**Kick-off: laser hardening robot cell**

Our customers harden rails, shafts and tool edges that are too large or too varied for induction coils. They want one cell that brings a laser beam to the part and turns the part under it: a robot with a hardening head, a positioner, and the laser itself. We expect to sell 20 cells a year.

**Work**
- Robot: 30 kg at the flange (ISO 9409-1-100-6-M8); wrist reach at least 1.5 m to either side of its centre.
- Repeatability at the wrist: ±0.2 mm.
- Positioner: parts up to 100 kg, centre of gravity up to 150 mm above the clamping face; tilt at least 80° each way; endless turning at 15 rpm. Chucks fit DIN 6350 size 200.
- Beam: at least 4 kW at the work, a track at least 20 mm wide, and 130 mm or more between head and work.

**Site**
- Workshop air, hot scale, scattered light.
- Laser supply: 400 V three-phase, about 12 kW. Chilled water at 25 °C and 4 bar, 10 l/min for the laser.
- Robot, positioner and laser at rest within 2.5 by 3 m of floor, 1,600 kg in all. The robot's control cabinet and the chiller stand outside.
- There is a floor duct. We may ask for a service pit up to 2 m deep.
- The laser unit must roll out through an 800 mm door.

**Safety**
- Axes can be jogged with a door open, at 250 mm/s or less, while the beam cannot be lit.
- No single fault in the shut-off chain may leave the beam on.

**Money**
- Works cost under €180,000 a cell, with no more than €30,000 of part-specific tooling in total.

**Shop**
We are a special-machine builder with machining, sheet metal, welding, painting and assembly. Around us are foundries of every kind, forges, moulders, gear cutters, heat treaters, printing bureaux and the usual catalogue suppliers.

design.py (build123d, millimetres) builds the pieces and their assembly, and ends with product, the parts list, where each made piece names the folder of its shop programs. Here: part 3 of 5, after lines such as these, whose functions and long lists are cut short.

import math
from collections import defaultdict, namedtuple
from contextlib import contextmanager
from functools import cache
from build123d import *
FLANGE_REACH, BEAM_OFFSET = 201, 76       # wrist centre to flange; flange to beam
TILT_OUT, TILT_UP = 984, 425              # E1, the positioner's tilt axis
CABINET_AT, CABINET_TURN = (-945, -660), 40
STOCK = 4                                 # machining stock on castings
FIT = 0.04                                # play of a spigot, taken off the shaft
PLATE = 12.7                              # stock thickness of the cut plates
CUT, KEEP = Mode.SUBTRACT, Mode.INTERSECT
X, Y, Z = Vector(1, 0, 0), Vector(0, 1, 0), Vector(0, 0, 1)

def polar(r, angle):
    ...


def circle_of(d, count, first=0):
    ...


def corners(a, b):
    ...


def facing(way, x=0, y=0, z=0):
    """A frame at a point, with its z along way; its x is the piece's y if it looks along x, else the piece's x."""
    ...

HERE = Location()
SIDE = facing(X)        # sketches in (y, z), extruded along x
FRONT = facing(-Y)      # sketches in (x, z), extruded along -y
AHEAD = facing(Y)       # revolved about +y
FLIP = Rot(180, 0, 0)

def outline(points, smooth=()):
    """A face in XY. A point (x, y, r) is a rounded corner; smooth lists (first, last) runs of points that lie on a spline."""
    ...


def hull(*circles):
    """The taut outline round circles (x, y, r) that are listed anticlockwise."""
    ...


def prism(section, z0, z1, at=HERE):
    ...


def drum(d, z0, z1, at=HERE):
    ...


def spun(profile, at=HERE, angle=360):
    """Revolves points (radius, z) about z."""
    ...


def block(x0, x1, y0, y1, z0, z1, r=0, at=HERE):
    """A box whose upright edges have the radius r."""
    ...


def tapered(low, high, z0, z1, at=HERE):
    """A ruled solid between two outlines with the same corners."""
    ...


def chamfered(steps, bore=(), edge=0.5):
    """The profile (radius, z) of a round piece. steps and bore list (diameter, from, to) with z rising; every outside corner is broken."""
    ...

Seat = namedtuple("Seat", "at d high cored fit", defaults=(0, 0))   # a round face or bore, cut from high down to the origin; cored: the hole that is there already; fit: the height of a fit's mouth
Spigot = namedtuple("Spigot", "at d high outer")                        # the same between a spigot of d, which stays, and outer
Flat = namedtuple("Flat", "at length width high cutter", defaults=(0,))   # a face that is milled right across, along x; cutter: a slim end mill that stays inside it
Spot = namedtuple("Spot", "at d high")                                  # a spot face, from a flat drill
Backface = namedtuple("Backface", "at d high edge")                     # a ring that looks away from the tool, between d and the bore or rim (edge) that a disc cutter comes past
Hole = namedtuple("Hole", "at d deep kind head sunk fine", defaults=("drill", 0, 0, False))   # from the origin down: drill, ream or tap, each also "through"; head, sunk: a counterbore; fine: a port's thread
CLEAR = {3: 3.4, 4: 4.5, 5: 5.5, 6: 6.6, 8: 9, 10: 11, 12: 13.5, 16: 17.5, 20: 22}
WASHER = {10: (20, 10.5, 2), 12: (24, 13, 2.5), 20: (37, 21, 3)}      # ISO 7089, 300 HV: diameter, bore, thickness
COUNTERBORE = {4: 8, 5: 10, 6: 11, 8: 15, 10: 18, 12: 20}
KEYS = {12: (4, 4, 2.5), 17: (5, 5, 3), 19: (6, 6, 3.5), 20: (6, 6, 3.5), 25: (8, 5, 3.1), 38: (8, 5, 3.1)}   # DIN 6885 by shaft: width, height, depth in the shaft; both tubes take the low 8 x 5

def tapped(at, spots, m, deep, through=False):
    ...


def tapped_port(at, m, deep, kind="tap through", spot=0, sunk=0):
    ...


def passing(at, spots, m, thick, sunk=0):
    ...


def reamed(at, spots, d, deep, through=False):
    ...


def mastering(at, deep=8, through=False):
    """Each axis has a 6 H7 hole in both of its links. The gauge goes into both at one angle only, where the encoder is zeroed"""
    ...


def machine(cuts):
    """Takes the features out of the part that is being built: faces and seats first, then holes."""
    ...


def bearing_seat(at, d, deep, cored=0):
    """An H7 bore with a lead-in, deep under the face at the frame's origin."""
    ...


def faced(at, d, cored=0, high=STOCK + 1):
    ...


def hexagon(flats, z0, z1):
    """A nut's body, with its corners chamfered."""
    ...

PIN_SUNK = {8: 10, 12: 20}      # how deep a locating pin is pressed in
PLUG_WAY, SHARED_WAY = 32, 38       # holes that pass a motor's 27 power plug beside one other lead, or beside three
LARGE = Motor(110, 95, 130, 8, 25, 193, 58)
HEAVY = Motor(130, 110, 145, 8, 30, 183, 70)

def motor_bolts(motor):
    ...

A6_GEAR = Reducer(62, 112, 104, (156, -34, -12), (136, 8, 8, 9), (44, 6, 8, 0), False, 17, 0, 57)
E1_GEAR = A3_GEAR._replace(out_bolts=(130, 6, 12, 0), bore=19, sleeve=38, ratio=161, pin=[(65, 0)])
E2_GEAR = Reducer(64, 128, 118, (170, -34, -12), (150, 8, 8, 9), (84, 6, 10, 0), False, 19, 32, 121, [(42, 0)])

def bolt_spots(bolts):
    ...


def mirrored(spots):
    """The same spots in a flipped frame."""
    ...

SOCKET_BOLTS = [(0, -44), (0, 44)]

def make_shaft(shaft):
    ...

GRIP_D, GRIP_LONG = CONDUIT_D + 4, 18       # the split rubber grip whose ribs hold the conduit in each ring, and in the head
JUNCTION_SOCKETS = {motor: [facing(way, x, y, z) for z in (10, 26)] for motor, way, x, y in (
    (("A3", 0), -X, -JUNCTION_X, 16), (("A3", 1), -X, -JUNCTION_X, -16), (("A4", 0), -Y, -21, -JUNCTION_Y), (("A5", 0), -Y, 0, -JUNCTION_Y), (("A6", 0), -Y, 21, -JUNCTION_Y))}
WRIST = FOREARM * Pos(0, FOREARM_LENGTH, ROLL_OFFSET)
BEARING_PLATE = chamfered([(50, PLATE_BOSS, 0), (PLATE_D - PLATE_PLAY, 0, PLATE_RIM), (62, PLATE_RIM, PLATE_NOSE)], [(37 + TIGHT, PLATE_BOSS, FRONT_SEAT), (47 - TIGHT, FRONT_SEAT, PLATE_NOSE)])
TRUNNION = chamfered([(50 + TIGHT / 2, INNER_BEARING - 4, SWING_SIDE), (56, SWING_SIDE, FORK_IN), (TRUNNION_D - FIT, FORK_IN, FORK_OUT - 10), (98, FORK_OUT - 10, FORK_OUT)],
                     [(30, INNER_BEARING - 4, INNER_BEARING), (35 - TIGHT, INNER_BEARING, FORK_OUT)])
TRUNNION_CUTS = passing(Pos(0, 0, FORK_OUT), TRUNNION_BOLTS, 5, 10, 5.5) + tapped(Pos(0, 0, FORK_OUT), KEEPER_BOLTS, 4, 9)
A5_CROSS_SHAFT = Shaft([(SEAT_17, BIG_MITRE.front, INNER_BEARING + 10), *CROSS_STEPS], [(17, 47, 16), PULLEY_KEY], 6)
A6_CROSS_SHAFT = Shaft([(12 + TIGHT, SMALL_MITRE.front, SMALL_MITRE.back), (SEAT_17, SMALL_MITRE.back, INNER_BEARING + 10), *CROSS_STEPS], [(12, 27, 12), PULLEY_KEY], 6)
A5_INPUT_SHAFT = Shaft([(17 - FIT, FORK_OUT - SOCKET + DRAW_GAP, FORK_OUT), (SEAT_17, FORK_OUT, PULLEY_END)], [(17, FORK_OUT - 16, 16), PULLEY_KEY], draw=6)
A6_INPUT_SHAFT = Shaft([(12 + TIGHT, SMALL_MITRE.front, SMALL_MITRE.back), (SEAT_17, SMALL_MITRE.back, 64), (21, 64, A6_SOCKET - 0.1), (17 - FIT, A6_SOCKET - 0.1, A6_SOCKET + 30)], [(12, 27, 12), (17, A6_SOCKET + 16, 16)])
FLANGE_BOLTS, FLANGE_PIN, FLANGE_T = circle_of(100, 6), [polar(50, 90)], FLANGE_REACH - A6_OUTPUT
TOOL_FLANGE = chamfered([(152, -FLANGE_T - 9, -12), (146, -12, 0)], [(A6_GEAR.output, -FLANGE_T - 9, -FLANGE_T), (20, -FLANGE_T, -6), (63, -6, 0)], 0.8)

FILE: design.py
TOOL_FLANGE_CUTS = tapped(HERE, FLANGE_BOLTS, 8, 14) + reamed(HERE, FLANGE_PIN, 8, 10) + passing(Pos(0, 0, -6), bolt_spots(A6_GEAR.out_bolts), 8, FLANGE_T - 6, 8.5) + mastering(facing(Y, 0, 76, -FLANGE_T))
INDEX_SEAT, INDEX_SIDE, INDEX_T = facing(X, 72, 0, -9), 15.875, 7.938       # a block on the flange's rim shows how far A6 has turned
INDEX_SEAT_CUTS = [Flat(INDEX_SEAT, 60, 17, 5, 14.287), *tapped(INDEX_SEAT, [(0, 0)], 4, 9)]
INDEX_CUTS = passing(Pos(0, 0, INDEX_T), [(0, 0)], 4, INDEX_T, 4)


def make_bearing_plate():
    with BuildPart() as plate:
        add(spun(BEARING_PLATE))
    return plate.part


def make_trunnion():
    with BuildPart() as trunnion:
        add(spun(TRUNNION))
        machine(TRUNNION_CUTS)
    return trunnion.part


def make_a5_cross_shaft():
    return make_shaft(A5_CROSS_SHAFT)


def make_a6_cross_shaft():
    return make_shaft(A6_CROSS_SHAFT)


def make_a5_input_shaft():
    return make_shaft(A5_INPUT_SHAFT)


def make_a6_input_shaft():
    return make_shaft(A6_INPUT_SHAFT)


def make_tool_flange():
    with BuildPart() as flange:
        add(spun(TOOL_FLANGE))
        machine(TOOL_FLANGE_CUTS + INDEX_SEAT_CUTS)
    return flange.part


def make_index_block():
    with BuildPart() as index:
        with BuildSketch():
            Rectangle(INDEX_SIDE, INDEX_SIDE)
        extrude(amount=INDEX_T)
        machine(INDEX_CUTS)
    return index.part


# ================================================================ hardening head: origin on the beam, level with the flange's centre
TOOL = WRIST * Pos(0, FLANGE_REACH) * AHEAD
OPTICS = WRIST * Pos(0, FLANGE_REACH + BEAM_OFFSET)
ADAPTER_T, BRACKET_HALF, BRACKET_HIGH = 6, 63.5, 58      # the bracket is flat bar, 127 wide
BARREL_D, BARREL_TOP, BARREL_FOOT, BODY_FOOT, NOZZLE_TIP = 102, 176, -BRACKET_HIGH - PLATE, -151, -201
LENS_D, APERTURE, LENS_RIM, ARRAY_T, GLASS_T, STACK_TOP = 60, 54, 10, 6, 3, 60
COLLIMATOR_F, FOCUS_F, SILICA = 85, 300, 1.45       # plano-convex lenses, each with its crown toward the parallel beam between them
CORD, SQUEEZED = 2, 1.6         # the O-rings under the focusing lens and the cover glass
RETAINER_D, RETAINER_T, RETAINER_SPIGOT, RETAINER_BOLTS = 88, 5, 3, circle_of(74, 4)      # it shuts the optics in the barrel
STACK_FOOT = BARREL_FOOT + RETAINER_SPIGOT + SQUEEZED
SPACER_LONG = (STACK_TOP - STACK_FOOT - 2 * LENS_RIM - ARRAY_T) / 2
BARREL_BACK, BARREL_PINS = facing(-Y, y=-BARREL_D / 2), [(0, -24), (0, 24)]     # two pins set the barrel on the bracket
ARRAY_KEY, KEY_SUNK = BARREL_BACK * Pos(0, (STACK_TOP + STACK_FOOT) / 2), 11    # a screw's tip in the lens array's notch sets the spot square to the flange
HEAD_ADAPTER = chamfered([(63 - FIT, -5, 0), (136, 0, ADAPTER_T)], [(40, -5, ADAPTER_T)], 0.8)      # ISO 9409-1-100-6-M8
HEAD_ADAPTER_CUTS = passing(Pos(0, 0, ADAPTER_T), FLANGE_BOLTS, 8, ADAPTER_T) + reamed(Pos(0, 0, ADAPTER_T), FLANGE_PIN, 8, ADAPTER_T, True)
BRACKET_BOLTS = [(x, ADAPTER_T + PLATE / 2 - BEAM_OFFSET) for x in (-46, 46)]
BODY_BOLTS, NOZZLE_BOLTS, RECEIVER_BOLTS = circle_of(116, 4, 45), circle_of(105, 4), circle_of(80, 4, 45)
JAW_HALF, JAW_Y, SLIT = 16, 67, 2
JAW = facing(X, JAW_HALF, JAW_Y, PLATE / 2)
EAR_OUT, EAR_FRONT = 74, 8
EARS, EAR_BOLTS = facing(Y, 0, EAR_FRONT, PLATE / 2), [(-69, 0), (69, 0)]       # a screw in each side ear takes a hose clip
BRACKET_CUTS = [*passing(Pos(0, 0, PLATE), FLANGE_BOLTS, 8, PLATE, 8.5), *reamed(Pos(0, 0, PLATE), FLANGE_PIN + BARREL_PINS, 8, PLATE, True),
                *(h for way in (Y, -Y) for h in tapped(facing(way, y=BRACKET_HIGH * way.Y, z=PLATE / 2), [(x, 0) for x, _ in BRACKET_BOLTS], 6, 15))]
HEAD_CLAMP_CUTS = [*passing(Pos(0, 0, PLATE), BRACKET_BOLTS, 6, PLATE, 6.5), *tapped(Pos(0, 0, PLATE), BODY_BOLTS, 5, PLATE, True), bearing_seat(Pos(0, 0, PLATE), BARREL_D, PLATE + 0.5, BARREL_D - 2),
                   *passing(JAW, [(0, 0)], 5, JAW_HALF - SLIT / 2), *tapped(JAW * FLIP * Pos(0, 0, 2 * JAW_HALF), [(0, 0)], 5, JAW_HALF - SLIT / 2, True), *tapped(EARS, EAR_BOLTS, 4, 2 * EAR_FRONT, True)]
# The water cools the body, rises through the outer hose, runs once round the fibre receiver, and goes back to the conduit through a third hose.
# The jacket's bore is stepped, so that neither O-ring passes a drilling; what passes the lower one leaves by a weep hole
JACKET_Z, JACKET_STEP, WEEP_Z, WATER_BORE = 138, 131, 115, 6
JACKET_SEALS = [("Jacket O-ring", APERTURE + 2, 121), ("Upper jacket O-ring", LENS_D, 150)]     # its bore, its height
JACKET_TURN = 34
BARREL_FLAT, FLAT_FOOT = 47, 74     # the upper barrel's front is milled flat
JACKET_PORT, RETURN_PORT = facing(Y, 0, BARREL_FLAT, JACKET_Z), Rot(0, 0, JACKET_TURN) * facing(Y, 0, BARREL_D / 2 - 1.5, JACKET_Z)
BARREL = [(LENS_D / 2, BARREL_FOOT + 0.5), (LENS_D / 2 + 0.5, BARREL_FOOT), (BARREL_D / 2 - 0.52, BARREL_FOOT), (BARREL_D / 2 - 0.02, BARREL_FOOT + 0.5), (BARREL_D / 2 - 0.02, 0.3 - BRACKET_HIGH), (57, 0.3 - BRACKET_HIGH), (57, 2 - BRACKET_HIGH),
          (BARREL_D / 2 - 0.02, -32), (BARREL_D / 2 - 0.02, BARREL_TOP - 1), (BARREL_D / 2 - 1, BARREL_TOP), (LENS_D / 2 + 1, BARREL_TOP), (LENS_D / 2, BARREL_TOP - 3), (LENS_D / 2, JACKET_STEP),
          (APERTURE / 2 + 1, JACKET_STEP - 6), (APERTURE / 2 + 1, STACK_TOP), (LENS_D / 2, STACK_TOP)]


def water_port(at, deep, d=WATER_BORE):
    """A spot face, the fitting's M10 x 1 thread, and the drilling behind it."""
    return [*tapped_port(at * Pos(0, 0, 6), 10, 15, "tap", 18, 6), Hole(at, d, deep)]


BARREL_CUTS = [*tapped(Pos(0, 0, BARREL_TOP), RECEIVER_BOLTS, 4, 10), *tapped(facing(-Z, z=BARREL_FOOT), RETAINER_BOLTS, 4, 10), *water_port(RETURN_PORT, 22),
               Flat(facing(Y, 0, BARREL_FLAT, (FLAT_FOOT + BARREL_TOP + 10) / 2), 60, BARREL_TOP + 10 - FLAT_FOOT, 5, 19.05), *tapped_port(JACKET_PORT, 10, 9, "tap"), Hole(JACKET_PORT, WATER_BORE, 19),
               *reamed(BARREL_BACK, BARREL_PINS, 8, PIN_SUNK[8]), Hole(ARRAY_KEY, 4, (BARREL_D - LENS_D) / 2, "tap through", COUNTERBORE[4], KEY_SUNK), Hole(BARREL_BACK * Pos(0, WEEP_Z), 3, 23, "drill through")]
LENS_RETAINER = chamfered([(RETAINER_D - FIT, -RETAINER_T, 0), (LENS_D - FIT, 0, RETAINER_SPIGOT)], [(APERTURE, -RETAINER_T, RETAINER_SPIGOT)], 0.3)
RETAINER_CUTS = passing(facing(-Z, z=-RETAINER_T), RETAINER_BOLTS, 4, RETAINER_T)
BODY_D, WATER_Z, RIM_BOLTS = 150, -128, circle_of(140, 12, 15)      # the screws under the rim take a splash guard
HEAD_BODY = [(APERTURE / 2, BODY_FOOT), (BODY_D / 2 - 1, BODY_FOOT), (BODY_D / 2, BODY_FOOT + 1), (BODY_D / 2, BARREL_FOOT - 12), (64, BARREL_FOOT), (RETAINER_D / 2 + 0.5, BARREL_FOOT), (RETAINER_D / 2, BARREL_FOOT - 0.5),
             (RETAINER_D / 2, BARREL_FOOT - 2 * RETAINER_T), (APERTURE / 2, BARREL_FOOT - 2 * RETAINER_T)]
WATER_PORTS = [Pos(0, 36) * Rot(0, 0, turn) * facing(Y, 0, 38.5, WATER_Z) for turn in (-30, 30)]       # their drillings meet in a V
HEAD_BODY_CUTS = [*passing(facing(-Z, z=BODY_FOOT), BODY_BOLTS, 5, BARREL_FOOT - BODY_FOOT, 30), *tapped(facing(-Z, z=BODY_FOOT), NOZZLE_BOLTS, 4, 12), *tapped(facing(-Z, z=BODY_FOOT), RIM_BOLTS, 3, 9),
                  *water_port(WATER_PORTS[0], 41, 7), *water_port(WATER_PORTS[1], 38)]
NOZZLE_GROOVE = (118, -168, -164)
NOZZLE = chamfered([(86, NOZZLE_TIP, -179), (124, -179, BODY_FOOT)], [(APERTURE, NOZZLE_TIP, BODY_FOOT - GLASS_T - SQUEEZED), (LENS_D, BODY_FOOT - GLASS_T - SQUEEZED, BODY_FOOT)])
NOZZLE_CUTS = passing(facing(-Z, z=-179), NOZZLE_BOLTS, 4, 28, 6)
LENS_SPACER = chamfered([(LENS_D - 0.1, 0, SPACER_LONG)], [(APERTURE + 1, 0, SPACER_LONG)], 0.3)


def make_head_adapter():
    with BuildPart() as adapter:
        add(spun(HEAD_ADAPTER))
        machine(HEAD_ADAPTER_CUTS)
    return adapter.part


def make_head_bracket():
    with BuildPart() as bracket:
        with BuildSketch():
            Rectangle(2 * BRACKET_HALF, 2 * BRACKET_HIGH)
        extrude(amount=PLATE)
        machine(BRACKET_CUTS)
    return bracket.part


def head_clamp_outline():
    """A slit collar; its bore is left small for boring."""
    back = ADAPTER_T - BEAM_OFFSET
    with BuildSketch() as clamp:
        Circle(BRACKET_HALF + 1)
        add(outline([(-BRACKET_HALF, back), (BRACKET_HALF, back), (BRACKET_HALF, 0), (-BRACKET_HALF, 0)]))
        for way in (-1, 1):     # ears round the screws' counterbores
            add(outline([(way * x, *rest) for x, *rest in ((38, 0), (38, back - 3.5, 2), (BRACKET_HALF, back - 3.5, 2), (BRACKET_HALF, 0))[::way]]))
        add(outline([(-JAW_HALF, 0), (JAW_HALF, 0), (JAW_HALF, JAW_Y + 6), (-JAW_HALF, JAW_Y + 6)]))
        RectangleRounded(2 * EAR_OUT, 2 * EAR_FRONT, 1.5)
        Circle(BARREL_D / 2 - 1, mode=CUT)
        Rectangle(SLIT, 80, align=(Align.CENTER, Align.MIN), mode=CUT)
    return clamp.sketch.face()


def make_head_clamp():
    with BuildPart() as clamp:
        extrude(head_clamp_outline(), amount=PLATE, dir=Z)
        machine(HEAD_CLAMP_CUTS)
    return clamp.part


def make_head_barrel():
    with BuildPart() as barrel:
        add(spun(BARREL))
        machine(BARREL_CUTS)
    return barrel.part


def make_head_body():
    with BuildPart() as body:
        add(spun(HEAD_BODY))
        machine(HEAD_BODY_CUTS)
    return body.part


def make_nozzle():
    with BuildPart() as nozzle:
        add(spun(NOZZLE))
        add(drum(BODY_D, *NOZZLE_GROOVE[1:]) - drum(*NOZZLE_GROOVE), mode=CUT)
        machine(NOZZLE_CUTS)
    return nozzle.part


def make_lens_spacer():
    with BuildPart() as spacer:
        add(spun(LENS_SPACER))
    return spacer.part


def make_lens_retainer():
    with BuildPart() as retainer:
        add(spun(LENS_RETAINER))
        machine(RETAINER_CUTS)
    return retainer.part


def make_optic(rim, focal=0, notch=0):
    with BuildPart() as optic:
        add(drum(LENS_D - 0.1, 0, rim))
        if focal:
            r, ball = APERTURE / 2 - 1, (SILICA - 1) * focal
            crown = ball - math.sqrt(ball * ball - r * r)
            add(Solid.make_sphere(ball).moved(Pos(0, 0, rim + crown - ball)) & drum(LENS_D, rim, rim + crown + 1))
        if notch:
            add(block(-notch / 2, notch / 2, -LENS_D, -APERTURE / 2 - 0.5, 0, rim), mode=CUT)
    return optic.part


def make_o_ring(middle):
    with BuildPart() as ring:
        Torus(middle / 2, CORD / 2)
    return ring.part


def make_fibre_receiver():
    """QBH socket, with its water jacket and the conduit's cuff. A dam parts the jacket's inlet from its outlet."""
    groove = lambda d, z, half, deep: drum(d, z - half - BARREL_TOP, z + half - BARREL_TOP) - drum(d - 2 * deep, -BARREL_TOP, 0)
    step, foot = JACKET_STEP + 0.5 - BARREL_TOP, WEEP_Z - 6 - BARREL_TOP
    with BuildPart() as receiver:
        add(spun(chamfered([(APERTURE + 2 - FIT, foot, step), (LENS_D - FIT, step, 0), (92, 0, 3), (GRIP_D + 6, 3, 8)], [(16, foot, 8 - GRIP_LONG), (GRIP_D, 8 - GRIP_LONG, 8)])))
        add([groove(d, z, 1.35, SQUEEZED) for _, d, z in JACKET_SEALS] + [groove(APERTURE + 2, WEEP_Z, 2, 2)], mode=CUT)
        add(groove(LENS_D, JACKET_Z, 4.5, 6) - block(-3, 3, 0, LENS_D, foot, 0, at=Rot(0, 0, JACKET_TURN / 2)), mode=CUT)
        machine(passing(Pos(0, 0, 3), RECEIVER_BOLTS, 4, 3))
    return receiver.part


ELBOW_OUT, ELBOW_LONG = 16, 30


def make_elbow_fitting():
    """Its outlet points along +y."""
    with BuildPart() as elbow:
        add([drum(10, -7, 0), hexagon(14, 0, 7), spun(chamfered([(13, 7, ELBOW_OUT + 8)], edge=2)), drum(11, 0, ELBOW_LONG - 12, Pos(0, 0, ELBOW_OUT) * AHEAD), drum(14, ELBOW_LONG - 12, ELBOW_LONG, Pos(0, 0, ELBOW_OUT) * AHEAD)])
        add([drum(6, -7, ELBOW_OUT + 4), drum(5, 0, ELBOW_LONG, Pos(0, 0, ELBOW_OUT) * AHEAD)], mode=CUT)
    return elbow.part


# ================================================================ positioner: origin on the floor under the crossing of its axes
POSITIONER = Pos(0, TILT_OUT)
TILT = Pos(0, 0, TILT_UP) * SIDE
FRAME_BACK, FRAME_FRONT, FRAME_HALF, FRAME_FOOT, FRAME_WALL, PAD_T = -312, 216, 241, 105, 13, 12
UPRIGHT_FACE, UPRIGHT_R, NOTCH_LONG, FRAME_EDGE = -190, 194, 68, 4
E1_OUTPUT, E2_OUTPUT, E2_MOTOR_FACE = -176, 579, 478
FRAME_ANCHORS = [(x, y) for x in (FRAME_BACK + 22, FRAME_FRONT - 22) for y in (-232, 232)]
PAD_LONG, PAD_WIDE, FRAME_PADS = 80, 66, [(x - math.copysign(7, x), y - math.copysign(9, y)) for x, y in FRAME_ANCHORS]
E1_MOTOR = TILT * FLIP * Pos(0, 0, -FRAME_BACK) * Rot(0, 0, -28)
SHOE_ANGLES, SHOE_RADII, RING_T, SHOE_T = (225, 270, 315), (188, 207), 31.75, 15.88
SHOE_BOLTS = [polar(r, a) for a in SHOE_ANGLES for r in SHOE_RADII]
RING_FACE, SHOE_GAP = UPRIGHT_FACE + 1, 1.25        # the ring segment lies on three milled pads, and its shoes stand this far from the cradle's milled rim
RING_PADS = [TILT * Pos(*polar(sum(SHOE_RADII) / 2, a), RING_FACE) for a in SHOE_ANGLES]
CHAIN_WIDE, CHAIN_HIGH, CHAIN_LOW, CHAIN_BEND, CHAIN_R, CHAIN_TOP, CHAIN_PITCH = 76, 56, 140, -10, 175, 544, 34
CHAIN_FEET = (-170, -50)
CHAIN_BOLTS = [(x, y) for x in CHAIN_FEET for y in (-46, 46)]
BAY = facing(Y, (FRAME_BACK + UPRIGHT_FACE) / 2, UPRIGHT_R - 36, 228)      # the floor of a recess in the upright's far side, for the socket and the two air inlets
FOOT_SOCKET, AIR_INLETS = BAY * Pos(-22, 0), [BAY * Pos(24, y) for y in (10, 40)]
E1_STOP_PIN, E1_STOP_HIGH, E1_STOP_ARC, E1_MASTER = (0, 156), 7, 170, polar(160, 135)       # a pin behind the cradle's disc meets the ends of a rib, 3 degrees past the range
E1_CABLE_WAY = E1_MOTOR * Pos(4, 102)


def foot_plan(wall=0):
    back, front, half, waist = FRAME_BACK + wall, FRAME_FRONT - wall, FRAME_HALF - wall, UPRIGHT_R - wall
    side = [(back, waist, 5), (back + NOTCH_LONG, waist, 8 + wall), (back + NOTCH_LONG, half, 5), (front - NOTCH_LONG, half, 5), (front - NOTCH_LONG, waist, 8 + wall), (front, waist, 5)]
    return [(x, -y, *r) for x, y, *r in side] + side[::-1]


def arch(r, low):
    return Face(Wire([Edge.make_line((-r, low), (r, low)), Edge.make_line((r, low), (r, 0)), Edge.make_three_point_arc((r, 0), (0, r), (-r, 0)), Edge.make_line((-r, 0), (-r, low))]))


@cache
def frame_casting():
    gusset, bay = FRAME_HALF - FRAME_EDGE - 2, lambda wall: block(-46 - wall, 46 + wall, -60 - wall, 60 + wall, -wall, 60, 8 + wall, BAY)
    with BuildPart() as room:
        add(prism(foot_plan(FRAME_WALL), -10, FRAME_FOOT - FRAME_WALL))
        add([block(-30, -18, -300, 300, 30, 200), block(-400, 300, -106, -94, 30, 200), block(-400, 300, 94, 106, 30, 200)], mode=CUT)     # ribs
        add(prism(arch(UPRIGHT_R - FRAME_WALL, 80 - TILT_UP), FRAME_BACK + FRAME_WALL, UPRIGHT_FACE - FRAME_WALL, TILT))
        add([drum(300, -232, 0, TILT), drum(170, -400, FRAME_BACK + 24, TILT), *(drum(24, -220, 0, TILT * Pos(*s)) for s in SHOE_BOLTS), bay(FRAME_WALL)], mode=CUT)
        add([drum(E1_GEAR.body - 2 * STOCK, -240, 0, TILT), drum(56, -400, -250, TILT), drum(PLUG_WAY, -30, 10, E1_CABLE_WAY)])
        add([block(-55, 55, FRAME_FOOT + 4, 185, -220, 0, 8, SIDE), bay(0), block(-10, 10, -33, 33, -20, 10, 5, FOOT_SOCKET)])
    with BuildPart() as upright:
        add(prism(arch(UPRIGHT_R, 2 - TILT_UP), FRAME_BACK, UPRIGHT_FACE, TILT))
        fillet([edge for edge in upright.edges() if edge.center().Z > FRAME_FOOT and edge.bounding_box().size.X < 1], FRAME_EDGE)
    with BuildPart() as frame:
        add(prism(foot_plan(), 2, FRAME_FOOT))
        fillet(frame.edges().group_by(Axis.Z)[-1], FRAME_EDGE)
        add([block(-PAD_LONG / 2, PAD_LONG / 2, -PAD_WIDE / 2, PAD_WIDE / 2, -STOCK, PAD_T, 5, Pos(*spot)) for spot in FRAME_PADS])
        add(upright.part)
        add([drum(164, FRAME_BACK - STOCK, FRAME_BACK, TILT), prism([(-gusset, FRAME_FOOT - 5), (gusset, FRAME_FOOT - 5), (UPRIGHT_R - 2, 160), (2 - UPRIGHT_R, 160)], FRAME_BACK + NOTCH_LONG, FRAME_BACK + NOTCH_LONG + 18, SIDE)])     # motor pad, gussets
        add(spun([(143, -1), (169, -1), (169, E1_STOP_HIGH), (143, E1_STOP_HIGH)], TILT * Pos(0, 0, UPRIGHT_FACE) * Rot(0, 0, 270 - E1_STOP_ARC / 2), E1_STOP_ARC))
        add([drum(38, -2, STOCK, at) for at in RING_PADS])
        add(room.part, mode=CUT)
    return frame.part


def frame_cuts():
    seat, face = TILT * Pos(0, 0, E1_OUTPUT + E1_GEAR.flange[1]), TILT * Pos(0, 0, UPRIGHT_FACE)
    return [*(Flat(facing(-Z, *spot), PAD_LONG + 2, PAD_WIDE + 2, STOCK + 1) for spot in FRAME_PADS), *passing(facing(-Z), mirrored(FRAME_ANCHORS), 16, PAD_T),
            *tapped(FOOT_SOCKET, SOCKET_BOLTS, 4, FRAME_WALL, True), *(h for at in AIR_INLETS for h in tapped_port(at, 16, FRAME_WALL)), *mastering(face * Pos(*E1_MASTER)),
            Seat(seat, E1_GEAR.flange[0] + 4, 17, 202), bearing_seat(seat, E1_GEAR.body, 28, 202), *tapped(seat, bolt_spots(E1_GEAR.case_bolts), 10, 26, True),
            *(faced(at, 42) for at in RING_PADS), *tapped(TILT * Pos(0, 0, RING_FACE), SHOE_BOLTS, 8, 18),
            faced(E1_MOTOR, 166, 56), bearing_seat(E1_MOTOR, HEAVY.pilot, 4, 56), *tapped(E1_MOTOR, motor_bolts(HEAVY), 8, 24, True), *tapped(Pos(0, 0, FRAME_FOOT), CHAIN_BOLTS, 6, FRAME_WALL, True)]


def make_positioner_frame():
    with BuildPart() as frame:
        add(frame_casting())
        machine(frame_cuts())
    return frame.part


def ring_segment_outline():
    with BuildSketch() as ring:
        Circle(219)
        Circle(DISC_D / 2 + 5, mode=CUT)
        Polygon((0, 0), polar(400, SHOE_ANGLES[0] - 6), polar(400, SHOE_ANGLES[1]), polar(400, SHOE_ANGLES[2] + 6), align=None, mode=KEEP)
    return ring.sketch.face()


RING_SEGMENT_CUTS = passing(Pos(0, 0, RING_T), SHOE_BOLTS, 8, RING_T)
SHOE_CUTS = passing(Pos(0, 0, SHOE_T), [(r, 0) for r in SHOE_RADII], 8, SHOE_T, 8.5)


def make_ring_segment():
    with BuildPart() as ring:
        extrude(ring_segment_outline(), amount=RING_T, dir=Z)
        machine(RING_SEGMENT_CUTS)
    return ring.part


def shoe_outline():
    return outline([(162, -16), (219, -16), (219, 16), (162, 16)])


def make_guide_shoe():
    with BuildPart() as shoe:
        extrude(shoe_outline(), amount=SHOE_T, dir=Z)
        machine(SHOE_CUTS)
    return shoe.part


DISC_D, DISC_FACE, CRADLE_HALF, BOWL_D, BOWL_FOOT, BOWL_TOP = 350, -160, 105, 270, 540, 648
RIM_D, RIM_FACE = 320, RING_FACE + RING_T - SHOE_GAP
HUB_BORE, HUB_SEAT_D, HUB_FACE = 96, 158, E1_OUTPUT + 22       # the seat of the six M12, which is faced through the bore
BOWL_PORTS = [facing(-Y, x, -150, 590) for x in (-14, 14)]      # air that blows scale out of the gap under the faceplate
CHAIN_LUG = (128, 166, -34, -14, 556, 604)


@cache
def cradle_casting():
    plan = lambda half: Face(Wire([Edge.make_line((DISC_FACE, -half), (0, -half)), Edge.make_three_point_arc((0, -half), (half, 0), (0, half)), Edge.make_line((0, half), (DISC_FACE, half)), Edge.make_line((DISC_FACE, half), (DISC_FACE, -half))]))
    seat = E2_OUTPUT + E2_GEAR.flange[1]
    with BuildPart() as cradle:
        add(prism(plan(CRADLE_HALF), 330, BOWL_FOOT + 4) - prism(plan(CRADLE_HALF - 13), 300, BOWL_FOOT - 9))
        add(prism([(DISC_FACE, 300), (200, 300), (200, 432), (50, 432, 150), (DISC_FACE, 335)], -200, 200, FRONT), mode=CUT)
        add(spun([(0, E1_OUTPUT - 5 - STOCK), (DISC_D / 2, E1_OUTPUT - 5 - STOCK), (DISC_D / 2, RIM_FACE + 3), (RIM_D / 2 + 2, RIM_FACE + 3), (RIM_D / 2 + 1, DISC_FACE),
                  (HUB_SEAT_D / 2, DISC_FACE), (HUB_SEAT_D / 2 - 1, HUB_FACE + 3), (0, HUB_FACE + 3)], TILT))
        add(spun([(28, E2_MOTOR_FACE - STOCK), (78, E2_MOTOR_FACE - STOCK), (84, BOWL_FOOT - 9), (84, BOWL_FOOT), (BOWL_D / 2, BOWL_FOOT), (BOWL_D / 2, BOWL_TOP), (BOWL_D / 2 - 11, BOWL_TOP), (BOWL_D / 2 - 13, seat + 9),
                  (92, seat + 9), (92, seat + STOCK), (28, seat + STOCK)]))
        add([block(-30, 30, -150, -128, 572, 608, 4), block(*CHAIN_LUG, 3)])
        add([spun([(0, 400), (28, 400), (28, E2_MOTOR_FACE + 20), (60, E2_MOTOR_FACE + 20), (60, 600), (0, 600)]), drum(HUB_BORE - 2 * STOCK, -200, -140, TILT)], mode=CUT)
    return cradle.part

def cradle_cuts():
    back, seat, under = TILT * FLIP * Pos(0, 0, 5 - E1_OUTPUT), Pos(0, 0, E2_OUTPUT + E2_GEAR.flange[1]), facing(-Z, z=E2_MOTOR_FACE)
    behind, grip, cored = lambda x: TILT * FLIP * Pos(0, 0, -x), HUB_FACE - E1_OUTPUT, HUB_BORE - 2 * STOCK
    return [faced(back, DISC_D + 2, cored), bearing_seat(back, E1_GEAR.output, 5, cored), Seat(behind(HUB_FACE + STOCK), HUB_BORE, grip + STOCK, cored),
            Backface(behind(HUB_FACE), HUB_SEAT_D, STOCK, HUB_BORE), Backface(behind(RIM_FACE), RIM_D, STOCK, DISC_D),
            *passing(behind(E1_OUTPUT), bolt_spots(E1_GEAR.out_bolts), 12, grip), *reamed(behind(E1_OUTPUT), E1_GEAR.pin, 12, grip, True),
            faced(seat, 184, 120), bearing_seat(seat, E2_GEAR.body, 31, 120), *tapped(seat, bolt_spots(E2_GEAR.case_bolts), 8, 16),
            faced(under, 160, 56), bearing_seat(under, LARGE.pilot, 4, 56), *tapped(under, motor_bolts(LARGE), 8, 18), *(h for at in BOWL_PORTS for h in tapped_port(at, 12, 29)),
            *reamed(back, mirrored([E1_STOP_PIN]), 12, DISC_FACE + 5 - E1_OUTPUT, True),
            *mastering(back * Pos(*mirrored([E1_MASTER])[0]), DISC_FACE + 5 - E1_OUTPUT, True), *mastering(facing(-X, -BOWL_D / 2, 0, BOWL_TOP - 12), 12, True)]


def make_cradle():
    with BuildPart() as cradle:
        add(cradle_casting())
        machine(cradle_cuts())
    return cradle.part


# The faceplate's and the chuck's origin is the middle of the faceplate's top.
TABLE_TOP, TABLE_D, TABLE_T = 733, 440, 80
REGISTER, REGISTER_DEEP = 160, 4        # DIN 6350, size 200
TABLE_HUB, HUB_GRIP = E2_OUTPUT - TABLE_TOP, 20
CHUCK_D, CHUCK_HIGH, CHUCK_BOLTS, JAW_TURN = 200, 77, circle_of(176, 3, 60), 170


@cache
def faceplate_casting():
    r = TABLE_D / 2
    with BuildPart() as plate:
        add(spun([(22, TABLE_HUB - 5 - STOCK), (68, TABLE_HUB - 5 - STOCK), (72, -50), (101, -30), (102, -18), (r - 22, -18, 8), (r - 14, -TABLE_T), (r + STOCK - 1.6, -TABLE_T), (r + STOCK, STOCK),
                  (REGISTER / 2 + STOCK + 0.5, STOCK), (REGISTER / 2 + STOCK, STOCK + 1.5), (59, STOCK + 1.5), (54.5, TABLE_HUB + HUB_GRIP + 3), (22.9, TABLE_HUB + HUB_GRIP + 3)]))
        rib = prism([(66, -16), (r - 12, -16), (r - 12, -60), (66, -74)], -8, 8, FRONT) & tapered(corners(r, 5), corners(r, 7), -75, -15)
        add([rib.moved(Rot(0, 0, 60 * k)) for k in range(6)])
    return plate.part


def faceplate_cuts():
    hub = facing(-Z, z=TABLE_HUB - 5)
    return [faced(Pos(0, 0, REGISTER_DEEP - 0.5), REGISTER + 12, 118, 2.5), Spigot(HERE, REGISTER - FIT, STOCK + 1, TABLE_D + 10), Spigot(Pos(0, 0, -TABLE_T - 1), TABLE_D, TABLE_T + 2, TABLE_D + 10),
            *(Spot(Pos(*s, TABLE_HUB + HUB_GRIP), 22, STOCK) for s in bolt_spots(E2_GEAR.out_bolts)), *tapped(HERE, CHUCK_BOLTS, 10, 20), *mastering(facing(X, TABLE_D / 2, 0, 12 - TABLE_T)),
            faced(hub, 140, 44), bearing_seat(hub, E2_GEAR.output, 5, 44), *passing(hub * Pos(0, 0, -5), bolt_spots(E2_GEAR.out_bolts), 10, HUB_GRIP), *reamed(hub * Pos(0, 0, -5), E2_GEAR.pin, 12, HUB_GRIP + 3, True)]


def make_faceplate():
    with BuildPart() as plate:
        add(faceplate_casting())
        machine(faceplate_cuts())
    return plate.part


def jaw_foot(play):
    """The section of the I that slides in the chuck."""
    side = [(14 + play, CHUCK_HIGH + play), (14 + play, 70 - play), (10 + play, 70 - play), (10 + play, 63 + play), (14 + play, 63 + play), (14 + play, 55 - play)]
    return [(y, z) for y, z in side] + [(-y, z) for y, z in side[::-1]]


def make_chuck():
    """DIN 6350 scroll chuck, 200."""
    with BuildPart() as chuck:
        add(spun(chamfered([(CHUCK_D, 0, CHUCK_HIGH)], [(REGISTER, 0, REGISTER_DEEP), (65, REGISTER_DEEP, CHUCK_HIGH)], 1)))
        add([prism(jaw_foot(0.03), 0, 110, Rot(0, 0, a) * SIDE) for a in (0, 120, 240)], mode=CUT)
        add([block(-5.5, 5.5, 24, 35, 88, 110, at=Rot(0, 0, a) * SIDE) for a in (30, 150, 270)], mode=CUT)      # key sockets
        machine(passing(Pos(0, 0, CHUCK_HIGH), CHUCK_BOLTS, 10, CHUCK_HIGH, 12))
    return chuck.part


def make_chuck_jaw():
    with BuildPart() as jaw:
        add(prism(jaw_foot(0), 42, 145, SIDE))
        add(prism([(42, CHUCK_HIGH), (145, CHUCK_HIGH), (145, CHUCK_HIGH + 5), (112, CHUCK_HIGH + 5), (112, CHUCK_HIGH + 22), (72, CHUCK_HIGH + 22), (72, CHUCK_HIGH + 40), (42, CHUCK_HIGH + 40)], -14, 14, FRONT))
    return jaw.part


def chain_band(half, grow=0):
    """The chain's side view."""
    level, start = CHAIN_LOW + CHAIN_R, UPRIGHT_FACE - 30 - grow
    side = lambda r: [(start, level - r), (CHAIN_BEND + r, level - r, r), (CHAIN_BEND + r, CHAIN_TOP + grow)]
    return side(CHAIN_R + half) + side(CHAIN_R - half)[::-1]


def make_drag_chain():
    """It stands as a duct, and the leads follow the tilt in their loops above it."""
    level, half = CHAIN_LOW + CHAIN_R, CHAIN_HIGH / 2
    seams = [facing(X, CHAIN_BEND - CHAIN_PITCH * k, 0, CHAIN_LOW) for k in range(1, 6)] + [Pos(CHAIN_BEND + CHAIN_R, 0, level + CHAIN_PITCH * k) * Rot(0, 0, 90) for k in range(1, 7)]
    seams += [Pos(CHAIN_BEND, 0, level) * Rot(0, -a, 0) * facing(X, z=-CHAIN_R) for a in (90 * k / 8 for k in range(9))]
    with BuildPart() as chain:
        add(prism(chain_band(half), -CHAIN_WIDE / 2, CHAIN_WIDE / 2, FRONT))
        add([block(-50, 50, -40, 40, -2, 2, at=at) - block(3 - CHAIN_WIDE / 2, CHAIN_WIDE / 2 - 3, 3 - half, half - 3, -3, 3, at=at) for at in seams], mode=CUT)
        add(prism(chain_band(half - 6, 1), 7 - CHAIN_WIDE / 2, CHAIN_WIDE / 2 - 7, FRONT), mode=CUT)
        add([block(x - 8, x + 8, -53, 53, FRAME_FOOT, CHAIN_LOW - half + 1, 3) for x in CHAIN_FEET])        # brackets
        machine(passing(Pos(0, 0, CHAIN_LOW - half + 1), CHAIN_BOLTS, 6, 8))
    return chain.part


# ================================================================ laser cabinet: origin on the floor under its middle, front to -y
CABINET = Pos(*CABINET_AT) * Rot(0, 0, CABINET_TURN)
CABINET_X, CABINET_Y, CABINET_FOOT, CABINET_TOP = 278, 389, 83, 530
SHEET, BEND_R, RELIEF, TRAY_HIGH, LID_HIGH = 1.9, 2, 3, 58, 54
KNEE = SHEET + BEND_R
INSIDE_X, INSIDE_Y, POST_FOOT, POST_TOP = CABINET_X - SHEET, CABINET_Y - SHEET, CABINET_FOOT + KNEE, CABINET_TOP - KNEE
PANEL_LIFT, RAIL_TOP = 3, CABINET_TOP - LID_HIGH        # a panel's lower edge drops this far behind the tray's flange
PANEL_FOOT, PANEL_TOP = CABINET_FOOT + TRAY_HIGH - PANEL_LIFT, RAIL_TOP - PANEL_LIFT - 1
POST_X, POST_Y, POST_WALL, RAIL, RAIL_WALL = 31.75, 53.975, 3, 31.75, 6.35
SLOT_PLAY = 1           # of a panel's lower edge, between the tray's flange and the lower rail
FRONT_HALF, SIDE_HALF, SEAM = INSIDE_X - POST_X, INSIDE_Y - POST_Y, 1.5
CASTOR_AT, CASTOR_BOLTS, CASTOR_TRAIL, WHEEL_D = corners(238, 352), corners(29.5, 25), 26, 54
CLINCH_SPOTS = [(x + u, y + v) for x, y in CASTOR_AT for u, v in CASTOR_BOLTS]
LAMP_AT, EARTH_AT, DEVICE_HOLE = (214, -325), (3, 110), 22.3
PANEL_SCREWS, PANEL_SCREW_Z, CHASSIS_BOLTS = (-322, 322), 453, corners(254, 300)
LOCKS, START_AT, KEY_AT, STOP_AT, BREAKER_AT = [(-197, 404), (197, 404)], (-121, 420), (-58, 420), (13, 420), (114, 420)
BREAKER_BOLTS = corners(45, 8)
# The rear panel as seen from behind
DATA_AT, SIGNAL_AT, FIBRE_AT, WATER_AT, MAINS_AT = (-169, 441), (-115, 428), (195, 428), [(-142, 198), (131, 198)], (-5, 170)
GLAND_BOLTS, FIBRE_THREAD = corners(33, 19), 32      # the fibre's plug, 28 across, passes its hole; its split gland is closed round the cable afterwards
Pan = namedtuple("Pan", "high holes flange_holes")      # holes: (x, y, d) in the floor and (x, z, d) in the rear flange
TRAY = Pan(TRAY_HIGH, [(*s, 6.4) for s in CLINCH_SPOTS], [(EARTH_AT[0], EARTH_AT[1] - CABINET_FOOT, CLEAR[5])])
LID = Pan(LID_HIGH, [(LAMP_AT[0], -LAMP_AT[1], DEVICE_HOLE)], [])
PAN_SIDES = [(0, CABINET_X, CABINET_Y), (90, CABINET_Y, CABINET_X), (180, CABINET_X, CABINET_Y), (270, CABINET_Y, CABINET_X)]     # turn, how far out, half the length


def flange_halves(half):
    """Half the length of a flange in its bend, and above the relief where it closes the corner."""
    return half - KNEE - RELIEF, half - SHEET - 0.5


def make_pan(pan):
    with BuildPart() as sheet:
        add(block(KNEE - CABINET_X + RELIEF, CABINET_X - KNEE - RELIEF, KNEE - CABINET_Y + RELIEF, CABINET_Y - KNEE - RELIEF, 0, SHEET))
        for turn, out, half in PAN_SIDES:
            (short, long), start, at = flange_halves(half), out - KNEE - RELIEF, Rot(0, 0, turn)
            add(prism([(start, 0), (out, 0, KNEE), (out, KNEE + RELIEF), (out - SHEET, KNEE + RELIEF), (out - SHEET, SHEET, BEND_R), (start, SHEET)], -short, short, at * FRONT))
            add(block(out - SHEET, out, -long, long, KNEE + RELIEF, pan.high, at=at))
        add([drum(d, -1, 3, Pos(x, y)) for x, y, d in pan.holes] + [drum(d, -3, 1, facing(Y, x, CABINET_Y, z)) for x, z, d in pan.flange_holes], mode=CUT)
    return sheet.part


def make_cabinet_tray():
    return make_pan(TRAY)


def make_cabinet_lid():
    return make_pan(LID)


def make_cabinet_post():
    with BuildPart() as post:
        with BuildSketch():
            RectangleRounded(POST_X, POST_Y, POST_WALL + 0.5)
            RectangleRounded(POST_X - 2 * POST_WALL, POST_Y - 2 * POST_WALL, 0.5, mode=CUT)
        extrude(amount=POST_TOP - POST_FOOT)
    return post.part


# A rail lies along x, its corner on that axis; its leg along y hangs behind a panel, and its leg along z points inward.
SIDE_RAIL_CUTS = [*tapped(facing(-Z), [(x, PANEL_SCREW_Z - RAIL_TOP) for x in PANEL_SCREWS], 5, RAIL_WALL, True),
                  *tapped(facing(-Y), [(x, INSIDE_X - SHEET - SLOT_PLAY - CHASSIS_BOLTS[0][0]) for x in (-CHASSIS_BOLTS[0][1], CHASSIS_BOLTS[0][1])], 5, RAIL_WALL, True)]


def make_rail(half, cuts=()):
    with BuildPart() as rail:
        add(prism([(0, 0), (RAIL, 0), (RAIL, RAIL_WALL), (RAIL_WALL, RAIL_WALL), (RAIL_WALL, RAIL), (0, RAIL)], -half, half, SIDE))
        machine(cuts)
    return rail.part


def make_side_rail():
    return make_rail(SIDE_HALF, SIDE_RAIL_CUTS)


def make_front_rail():
    return make_rail(FRONT_HALF)


def panel_outline(half, holes, windows=(), low=PANEL_FOOT, high=PANEL_TOP):
    with BuildSketch() as panel:
        add(outline([(-half, low), (half, low), (half, high), (-half, high)]))
        for x, z, d in holes:
            with Locations((x, z)):
                Circle(d / 2, mode=CUT)
        for x, z, *size in windows:
            with Locations((x, z)):
                Rectangle(*size, mode=CUT)
    return panel.sketch.face()


def around(centre, spots):
    return [(centre[0] + x, centre[1] + y) for x, y in spots]


def side_panel_outline():
    return panel_outline(SIDE_HALF - SEAM, [(x, PANEL_SCREW_Z, CLEAR[5]) for x in PANEL_SCREWS])


def front_panel_outline():
    return panel_outline(FRONT_HALF - SEAM, [(*s, DEVICE_HOLE) for s in (*LOCKS, START_AT, KEY_AT, STOP_AT)] + [(*s, CLEAR[4]) for s in around(BREAKER_AT, BREAKER_BOLTS)], [(*BREAKER_AT, 67, 44)])


def rear_panel_outline():
    holes = [(*s, DEVICE_HOLE) for s in (DATA_AT, SIGNAL_AT, *WATER_AT)] + [(*FIBRE_AT, FIBRE_THREAD + 0.3)] + [(*s, CLEAR[5]) for s in around(MAINS_AT, GLAND_BOLTS)]
    return panel_outline(FRONT_HALF - SEAM, [*holes, (-EARTH_AT[0], EARTH_AT[1], CLEAR[5]), (*MAINS_AT, 40)], (), POST_FOOT, POST_TOP)


def gland_plate_outline():
    with BuildSketch() as plate:
        RectangleRounded(83, 54, 6)
        Circle(DEVICE_HOLE / 2, mode=CUT)
        with Locations(*GLAND_BOLTS):
            Circle(CLEAR[5] / 2, mode=CUT)
    return plate.sketch.face()


RATING_AT, RATING_T = (178, 504), 0.61


def rating_plate_outline():
    return outline([(x, y, 2) for x, y in corners(39, 22)])


def make_flat(face, thick=SHEET, cuts=()):
    with BuildPart() as flat:
        extrude(face, amount=thick, dir=Z)
        machine(cuts)
    return flat.part


def make_side_panel():
    return make_flat(side_panel_outline())


def make_front_panel():
    return make_flat(front_panel_outline())


def make_rear_panel():
    return make_flat(rear_panel_outline())


def make_gland_plate():
    return make_flat(gland_plate_outline())


def make_rating_plate():
    return make_flat(rating_plate_outline(), RATING_T)


# A keeper hangs behind the top rail over each lock. The cam's tip turns in behind it, with room for the paint, and is short enough to pass the post and the breaker
CAM_T, CAM_REACH, LOCK_BACK = 3.04, 42, SHEET + 2 * RAIL_WALL + 0.6
KEEPER_FOOT, KEEPER_LONG = LOCKS[0][1] + 24, 38


def make_lock_keeper():
    with BuildPart() as keeper:
        add(block(-RAIL / 2, RAIL / 2, 0, KEEPER_LONG, 0, RAIL_WALL))
    return keeper.part


def lock_cam_outline():
    with BuildSketch() as cam:
        add(hull((0, 0, 10), (0, CAM_REACH - 8, 8)))
        Rectangle(8.2, 8.2, mode=CUT)
    return cam.sketch.face()


def make_lock_cam():
    return make_flat(lock_cam_outline(), CAM_T)


# Devices for 22 mm panel holes: the panel's face at z = 0, an M22 x 1.5 barrel behind it
def make_device(front, back=30, bore=0):
    with BuildPart() as device:
        add(spun(chamfered([(22, -back, 0), *front], [(bore, -back, front[-1][2])] if bore else (), 0.8)))
    return device.part


LOCK_TAP = tapped(facing(-Z, z=-LOCK_BACK - CAM_T + 0.2), [(0, 0)], 4, 9)


def make_panel_lock():
    with BuildPart() as lock:
        add([spun(chamfered([(22, -LOCK_BACK, 0), (32, 0, 4), (26, 4, 9)], edge=1.2)), block(-4, 4, -4, 4, 0.2 - LOCK_BACK - CAM_T, -LOCK_BACK)])
        add(drum(17, 5, 9) - block(-3, 3, -5, 5, 0, 9), mode=CUT)
        machine(LOCK_TAP)
    return lock.part


def make_start_button():
    return make_device([(26, 0, 3), (18, 3, 5)])


def make_key_switch():
    with BuildPart() as switch:
        add(make_device([(26, 0, 3), (18, 3, 6)]))
        add(block(-1, 1, -5, 5, 1, 6), mode=CUT)
    return switch.part


def make_stop_collar():
    return make_device([(32, 0, 28)], 40)


def make_stop_mushroom():
    with BuildPart() as mushroom:
        add(spun(outline([(0, 28), (12, 28), (12, 33), (22, 35), (22, 44), (13, 50), (0, 52)], [(4, 6)])))
    return mushroom.part


def make_data_socket():
    return make_device([(25, 0, 3), (14, 3, 22)], 20)


def make_signal_socket():
    with BuildPart() as socket:
        add([make_device([(30, 0, 24)], 20), block(-19, 19, -19, 19, 0, 5, 3)])
    return socket.part


def make_gland():
    with BuildPart() as gland:
        add([make_device([(24, 0, 30)], 12), hexagon(30, 0, 7), hexagon(28, 11, 24)])
        add(drum(14, -12, 30), mode=CUT)
    return gland.part


def make_fibre_gland():
    with BuildPart() as gland:
        add([spun(chamfered([(FIBRE_THREAD, -12, 0), (30, 0, 28)], edge=0.8)), hexagon(36, 0, 7), hexagon(32, 11, 23)])
        add(drum(9, -12, 28), mode=CUT)
    return gland.part


def make_water_coupling():
    with BuildPart() as coupling:
        add([make_device([(42, 0, 4), (22, 4, 52), (24, 52, 66)], 30), hexagon(32, 4, 16)])
        add(drum(14, -30, 66), mode=CUT)
    return coupling.part


def make_panel_nut(m=22):
    with BuildPart() as nut:
        add(prism(circle_of(1.41 * m, 6), 0, 3))
        Cylinder(m / 2, 20, mode=CUT)
    return nut.part


LAMP_D, LAMP_STEM, LAMP_LENS = 29, 66, 38


def make_lamp_stem():
    return make_device([(LAMP_D, 0, LAMP_STEM)], 12)


def make_lamp_lens(high=LAMP_LENS):
    with BuildPart() as lens:
        add(spun(chamfered([(LAMP_D + 1, 0, high)], edge=0.8)))
    return lens.part


BREAKER_HOLES = tapped(Pos(0, 0, -SHEET), BREAKER_BOLTS, 4, 4, True)


def make_breaker():
    with BuildPart() as breaker:
        add([block(-33, 33, -21.5, 21.5, -SHEET, 9), block(-35, 35, -42, 21.5, -62, -SHEET), block(-51, 51, -14, 14, -SHEET - 4, -SHEET)])
        add([block(x - 4, x + 4, -14, -5, 9, 17) for x in (-24, -8, 8, 24)] + [block(-31, 31, -17, -11, 17, 22, 1)])
        machine(BREAKER_HOLES)
    return breaker.part


# Twin-wheel castor: its plate's top at z = 0; the wheels trail toward +y
AXLE = Pos(0, CASTOR_TRAIL, WHEEL_D / 2 - CABINET_FOOT) * SIDE


def make_castor():
    with BuildPart() as castor:
        add([block(-36, 36, -33, 33, -3, 0, 5), drum(46, -11, -3)])
        add(prism([(-26, -11), (46, -11), (46, -20), (38, -66, 9), (16, -66, 9), (-26, -22)], -24, 24, SIDE) - block(-21.5, 21.5, -40, 60, -80, -14))
        add([drum(8, -24, 24, AXLE), drum(15, 24, 27, AXLE), drum(15, -27, -24, AXLE), prism([(44, -12), (84, -17), (84, -21), (44, -26)], -15, 15, SIDE)])     # axle, brake pedal
        machine(passing(HERE, CASTOR_BOLTS, 5, 3))
    return castor.part


def make_castor_wheel():
    with BuildPart() as wheel:
        add(spun([(4.05, 0.5), (WHEEL_D / 2, 0.5, 3), (WHEEL_D / 2, 21.4, 3), (19, 21.4), (18, 18), (8, 18), (8, 21.4), (4.05, 21.4)]))
    return wheel.part


PANEL_EARTH, STUD_LONG = (0, 360), 12       # on each loose panel


def make_earth_stud():
    with BuildPart() as stud:
        add(spun([(0, 0), (3.25, 0), (3.25, 1), (2.5, 1), (2.5, STUD_LONG - 0.6), (1.9, STUD_LONG), (0, STUD_LONG)]))
    return stud.part


def make_clinch_nut():
    with BuildPart() as nut:
        add([drum(6.4, -0.9, 0), drum(8.7, 0, 2)])
        Cylinder(2.5, 20, mode=CUT)
    return nut.part


# What the cabinet holds. A unit stands on a foot with a screw at each of its spots.
Unit = namedtuple("Unit", "x y high foot spots screw stubs", defaults=((),))      # stubs: the heights of the water stubs on its rear
DIODE_MODULE = Unit(46, 26, 28, 4, [(-52, -18), (52, 18)], 4)
COMBINER = Unit(84, 22, 20, 4, [(-61, -29), (61, 29)], 4)
DIODE_SUPPLY = Unit(55, 170, 170, 3, corners(40, 178), 5, (45, 100))
STUB_X, STUB_LONG = -24, 15
CONTACTOR = Unit(28, 42, 95, 3, [(0, -49), (0, 49)], 4)
CONTROL_SUPPLY = Unit(30, 60, 110, 3, [(0, -67), (0, 67)], 4)
SAFETY_RELAY = Unit(12, 50, 110, 3, [(0, -57), (0, 57)], 4)
LASER_CONTROLLER, CONTROLLER_AT = Unit(30, 50, 60, 3, [(0, -57), (0, 57)], 4), (-212, -240)
CONTROL_BREAKER = Unit(18, 42, 75, 3, [(0, -49), (0, 49)], 4)
FLOW_SWITCH, FLOW_SWITCH_AT = Unit(34, 14, 66, 3, [(-41, 0), (41, 0)], 4, (18, 45)), (-107, 256)       # in the water inlet
CUT_OUT, CUT_OUT_AT = Unit(14, 10, 18, 4, [(-24, 0), (24, 0)], 4), (61, -10)       # on the cold plate, between the modules that get the warmest water
EARTH_BAR, EARTH_BAR_AT = Unit(40, 14, 20, 3, [(-46, 0), (46, 0)], 4), (-120, -296)
CHASSIS_T, CHASSIS_Z, COLD_T = 6.35, 147, 16
COLD_AT, COLD_BOLTS = (-120, 30), corners(112, 186)
COLD_PASSES, COLD_TURNS, COLD_BORE = (-97, -73, -49, -25, 25, 49, 73, 97), (-172, 70), 9      # a serpentine, with four passes under each row of modules
COLD_STUBS = COLD_PASSES[0], COLD_PASSES[-1]
MODULES_AT, COMBINER_AT = [(x, y) for x in (-61, 61) for y in (-130, -50, 30)], (0, 120)
COMBINER_PORTS = [side * x for side in (1, -1) for x in (20, 45, 70)]
SUPPLIES_AT, CONTACTORS_AT, BOARD_AT = [(72, 110), (188, 110)], [(230, -200), (170, -200)], (-120, -220)
CONTROL_AT, CONTROL_BREAKER_AT, LASER_RELAY_AT, DRIVE_RELAY_AT = (66, -200), (119, -200), (20, -200), (-20, -240)
BOARD_X, BOARD_Y, BOARD_T, BOARD_BOLTS, STANDOFF = 50, 35, 1.6, corners(45, 30), 10
BOARD_PLUGS = {"J1": (28, 27), "J2": (28, -27), "J3": (10, -27), "J4": (-14, -27), "J5": (4, 27), "J6": (-22, 27)}     # 24 V, drive relay, laser relay, controller, auxiliary contacts, lamp
COLD_HOLES = tapped(Pos(0, 0, COLD_T), [s for at in MODULES_AT for s in around(at, DIODE_MODULE.spots)] + around(COMBINER_AT, COMBINER.spots) + around(CUT_OUT_AT, CUT_OUT.spots), 4, 10)
CHASSIS_UNITS = [*(("Diode supply", DIODE_SUPPLY, at) for at in SUPPLIES_AT), *(("Contactor", CONTACTOR, at) for at in CONTACTORS_AT), ("Control supply", CONTROL_SUPPLY, CONTROL_AT),
                 ("Control breaker", CONTROL_BREAKER, CONTROL_BREAKER_AT), *(("Safety relay", SAFETY_RELAY, at) for at in (LASER_RELAY_AT, DRIVE_RELAY_AT)), ("Laser controller", LASER_CONTROLLER, CONTROLLER_AT),
                 ("Earth bar", EARTH_BAR, EARTH_BAR_AT), ("Flow switch", FLOW_SWITCH, FLOW_SWITCH_AT)]
CHASSIS_CUTS = [*(h for _, unit, at in CHASSIS_UNITS for h in tapped(Pos(0, 0, CHASSIS_T), around(at, unit.spots), unit.screw, CHASSIS_T, True)), *tapped(Pos(0, 0, CHASSIS_T), around(COLD_AT, COLD_BOLTS), 5, CHASSIS_T, True),
                *passing(Pos(0, 0, CHASSIS_T), CHASSIS_BOLTS, 5, CHASSIS_T), *(Hole(Pos(*s, CHASSIS_T), 4.2, CHASSIS_T, "drill through") for s in around(BOARD_AT, BOARD_BOLTS))]


def make_unit(unit):
    reach = [max(size, max(abs(s[k]) for s in unit.spots) + 6) for k, size in enumerate(unit[:2])]
    with BuildPart() as box:
        add([block(-reach[0], reach[0], -reach[1], reach[1], 0, unit.foot, 2), block(-unit.x, unit.x, -unit.y, unit.y, unit.foot, unit.high - 8, 2)])
        add([block(3 - unit.x, unit.x - 3, way * unit.y - 6 - 8 * way, way * unit.y + 6 - 8 * way, unit.high - 8, unit.high) for way in (-1, 1)])      # terminals
        for z in unit.stubs:
            add(drum(12.7, unit.y, unit.y + STUB_LONG, Pos(STUB_X, 0, z) * AHEAD))
        machine(passing(Pos(0, 0, unit.foot), unit.spots, unit.screw, unit.foot))
    return box.part


def make_cold_plate():
    with BuildPart() as plate:
        add([block(-125, 125, -200, 200, 0, COLD_T, 3), *(drum(12.7, 200, 222, Pos(x, 0, COLD_T / 2) * AHEAD) for x in COLD_STUBS)])
        add([drum(COLD_BORE, COLD_TURNS[0] - 6, 222 if x in COLD_STUBS else COLD_TURNS[1] + 6, Pos(x, 0, COLD_T / 2) * AHEAD) for x in COLD_PASSES], mode=CUT)
        add([drum(COLD_BORE - 0.5, *pair, Pos(0, COLD_TURNS[k % 2], COLD_T / 2) * SIDE) for k, pair in enumerate(zip(COLD_PASSES, COLD_PASSES[1:]))], mode=CUT)
        machine(COLD_HOLES + passing(Pos(0, 0, COLD_T), COLD_BOLTS, 5, COLD_T))
    return plate.part


def chassis_outline():
    with BuildSketch() as chassis:
        RectangleRounded(528, 650, 8)
    return chassis.sketch.face()


def make_chassis():
    return make_flat(chassis_outline(), CHASSIS_T, CHASSIS_CUTS)


def make_standoff():
    with BuildPart() as standoff:
        add(drum(4.2, 0, STANDOFF))
        Cylinder(1.5, 40, mode=CUT)
    return standoff.part


def make_interlock_board():
    with BuildPart() as board:
        with BuildSketch():
            Rectangle(2 * BOARD_X, 2 * BOARD_Y)
            with Locations(*BOARD_BOLTS):
                Circle(1.6, mode=CUT)
        extrude(amount=BOARD_T)
    return board.part


# ================================================================ where each copy goes, and in what order
PLACES, BODIES, JOINS, ORDER, JOINTS, COUPLES, DRIVES, CABLES = defaultdict(list), defaultdict(list), [], [], [], [], [], []
BENCHES = [ORDER]
BODIES["floor"] = []
xyz = lambda v: [round(c, 4) for c in v]
axis_of = lambda at: (at * Pos(0, 0, 1)).position - at.position
up = lambda z: Pos(0, 0, z)


def placed(name, piece):
    return [at * piece for at in PLACES[name]]


def copies_of(name):
    return [f"{name}-{k + 1}" for k in range(len(PLACES[name]))]


def copy_of(name, body, at):
    PLACES[name].append(at)
    BODIES[body].append(f"{name}-{len(PLACES[name])}")
    return BODIES[body][-1]


def step(copies, *moves):
    """moves lead from the copies' place outward."""
    way = {"path": [xyz(m) for m in moves]} if len(moves) > 1 else {"from": xyz(moves[0].normalized()), "travel": round(moves[0].length)} if moves else {}
    BENCHES[-1].append({"put": list(copies), **way})


def join(kind, copy, *others):
    JOINS.extend([copy, other, kind] for other in others)


def fit(name, body, at, *moves, press=None):
    """Puts one copy in. A move that is a number runs along the copy's own z."""
    copy = copy_of(name, body, at)
    step([copy], *(m if isinstance(m, Vector) else axis_of(at) * m for m in moves))
    if press:
        join("press", copy, press)
    return copy


def fit_all(name, body, at, spots, travel, press=None, then=()):
    copies = [copy_of(name, body, at * Pos(*s)) for s in spots]
    step(copies, axis_of(at) * travel, *then)
    if press:
        join("press", press, *copies)
    return copies


def screws(m, length, body, at, spots=((0, 0),), kind="Screw", out=0, then=()):
    if kind == "Button screw" or m <= 5 and length <= 12:       # too short to keep their preload
        kind = f"Thread-locked {kind.lower()}"
    return fit_all(f"{kind} M{m}x{length}", body, at, spots, out or length + 2, then=then)


def washered(m, length, body, at, spots, kind="Screw", out=0, then=()):
    """at lies on the machined seat."""
    fit_all(f"Washer M{m}", body, at, spots, out or 10, then=then)
    screws(m, length, body, at * up(WASHER[m][2]), spots, kind, out, then)


def dowels(body, at, spots, into, d=8, length=16):
    """A round pin locates (or, with one spot only, the spigot), and a diamond pin clocks."""
    first, deep = Vector(*spots[0]) if spots[1:] else Vector(), PIN_SUNK[d]
    if spots[1:]:
        fit(f"Dowel {d}x{length}", body, at * Pos(first.X, first.Y, -deep), deep + 2, press=into)
    for x, y in spots[-1:]:
        fit(f"Diamond pin {d}x{length}", body, at * Pos(x, y, -deep) * Rot(0, 0, math.degrees(math.atan2(y - first.Y, x - first.X))), deep + 2, press=into)


def unit(parts, *moves):
    """Puts the parts (name, body, place) of one bought unit in together."""
    copies = [copy_of(*part) for part in parts]
    step(copies, *moves)
    return copies


def bearing(size, at, housing, shaft, travel):
    """housing and shaft name the bodies of its two rings."""
    return unit([(f"Bearing {size} outer ring", housing, at), (f"Bearing {size} inner ring", shaft, at)], axis_of(at) * travel)


def keys(shaft_copy, sizes, body, at):
    for size, z, length in sizes:
        width, height, deep = KEYS[size]
        fit(f"Key {width}x{height}x{length}", body, at * Pos(size / 2 - deep, 0, z), ((at * Pos(1, 0)).position - at.position) * 6, press=shaft_copy)


def keyed_shaft(name, shaft, body, at):
    copy = fit(name, body, at)
    keys(copy, shaft.keys, body, at)
    return copy


@contextmanager
def bench(name, *moves):
    """What is fitted inside is built aside, and then put in as one."""
    BENCHES.append([])
    yield
    steps = BENCHES.pop()
    BENCHES[-1].append({"group": name, "steps": steps})
    step([f"@{name}"], *moves)


def hinge(name, on, moves, at, limits=None):
    JOINTS.append({"name": name, "type": "hinge", "on": on, "moves": moves, "at": xyz(at.position), "axis": xyz(axis_of(at)), **({"range": limits} if limits else {})})


def couple(follows, drive, ratio, follower, driver, **words):
    COUPLES.append({"follows": follows, "drive": drive, "ratio": ratio, "between": [follower, driver], **words})
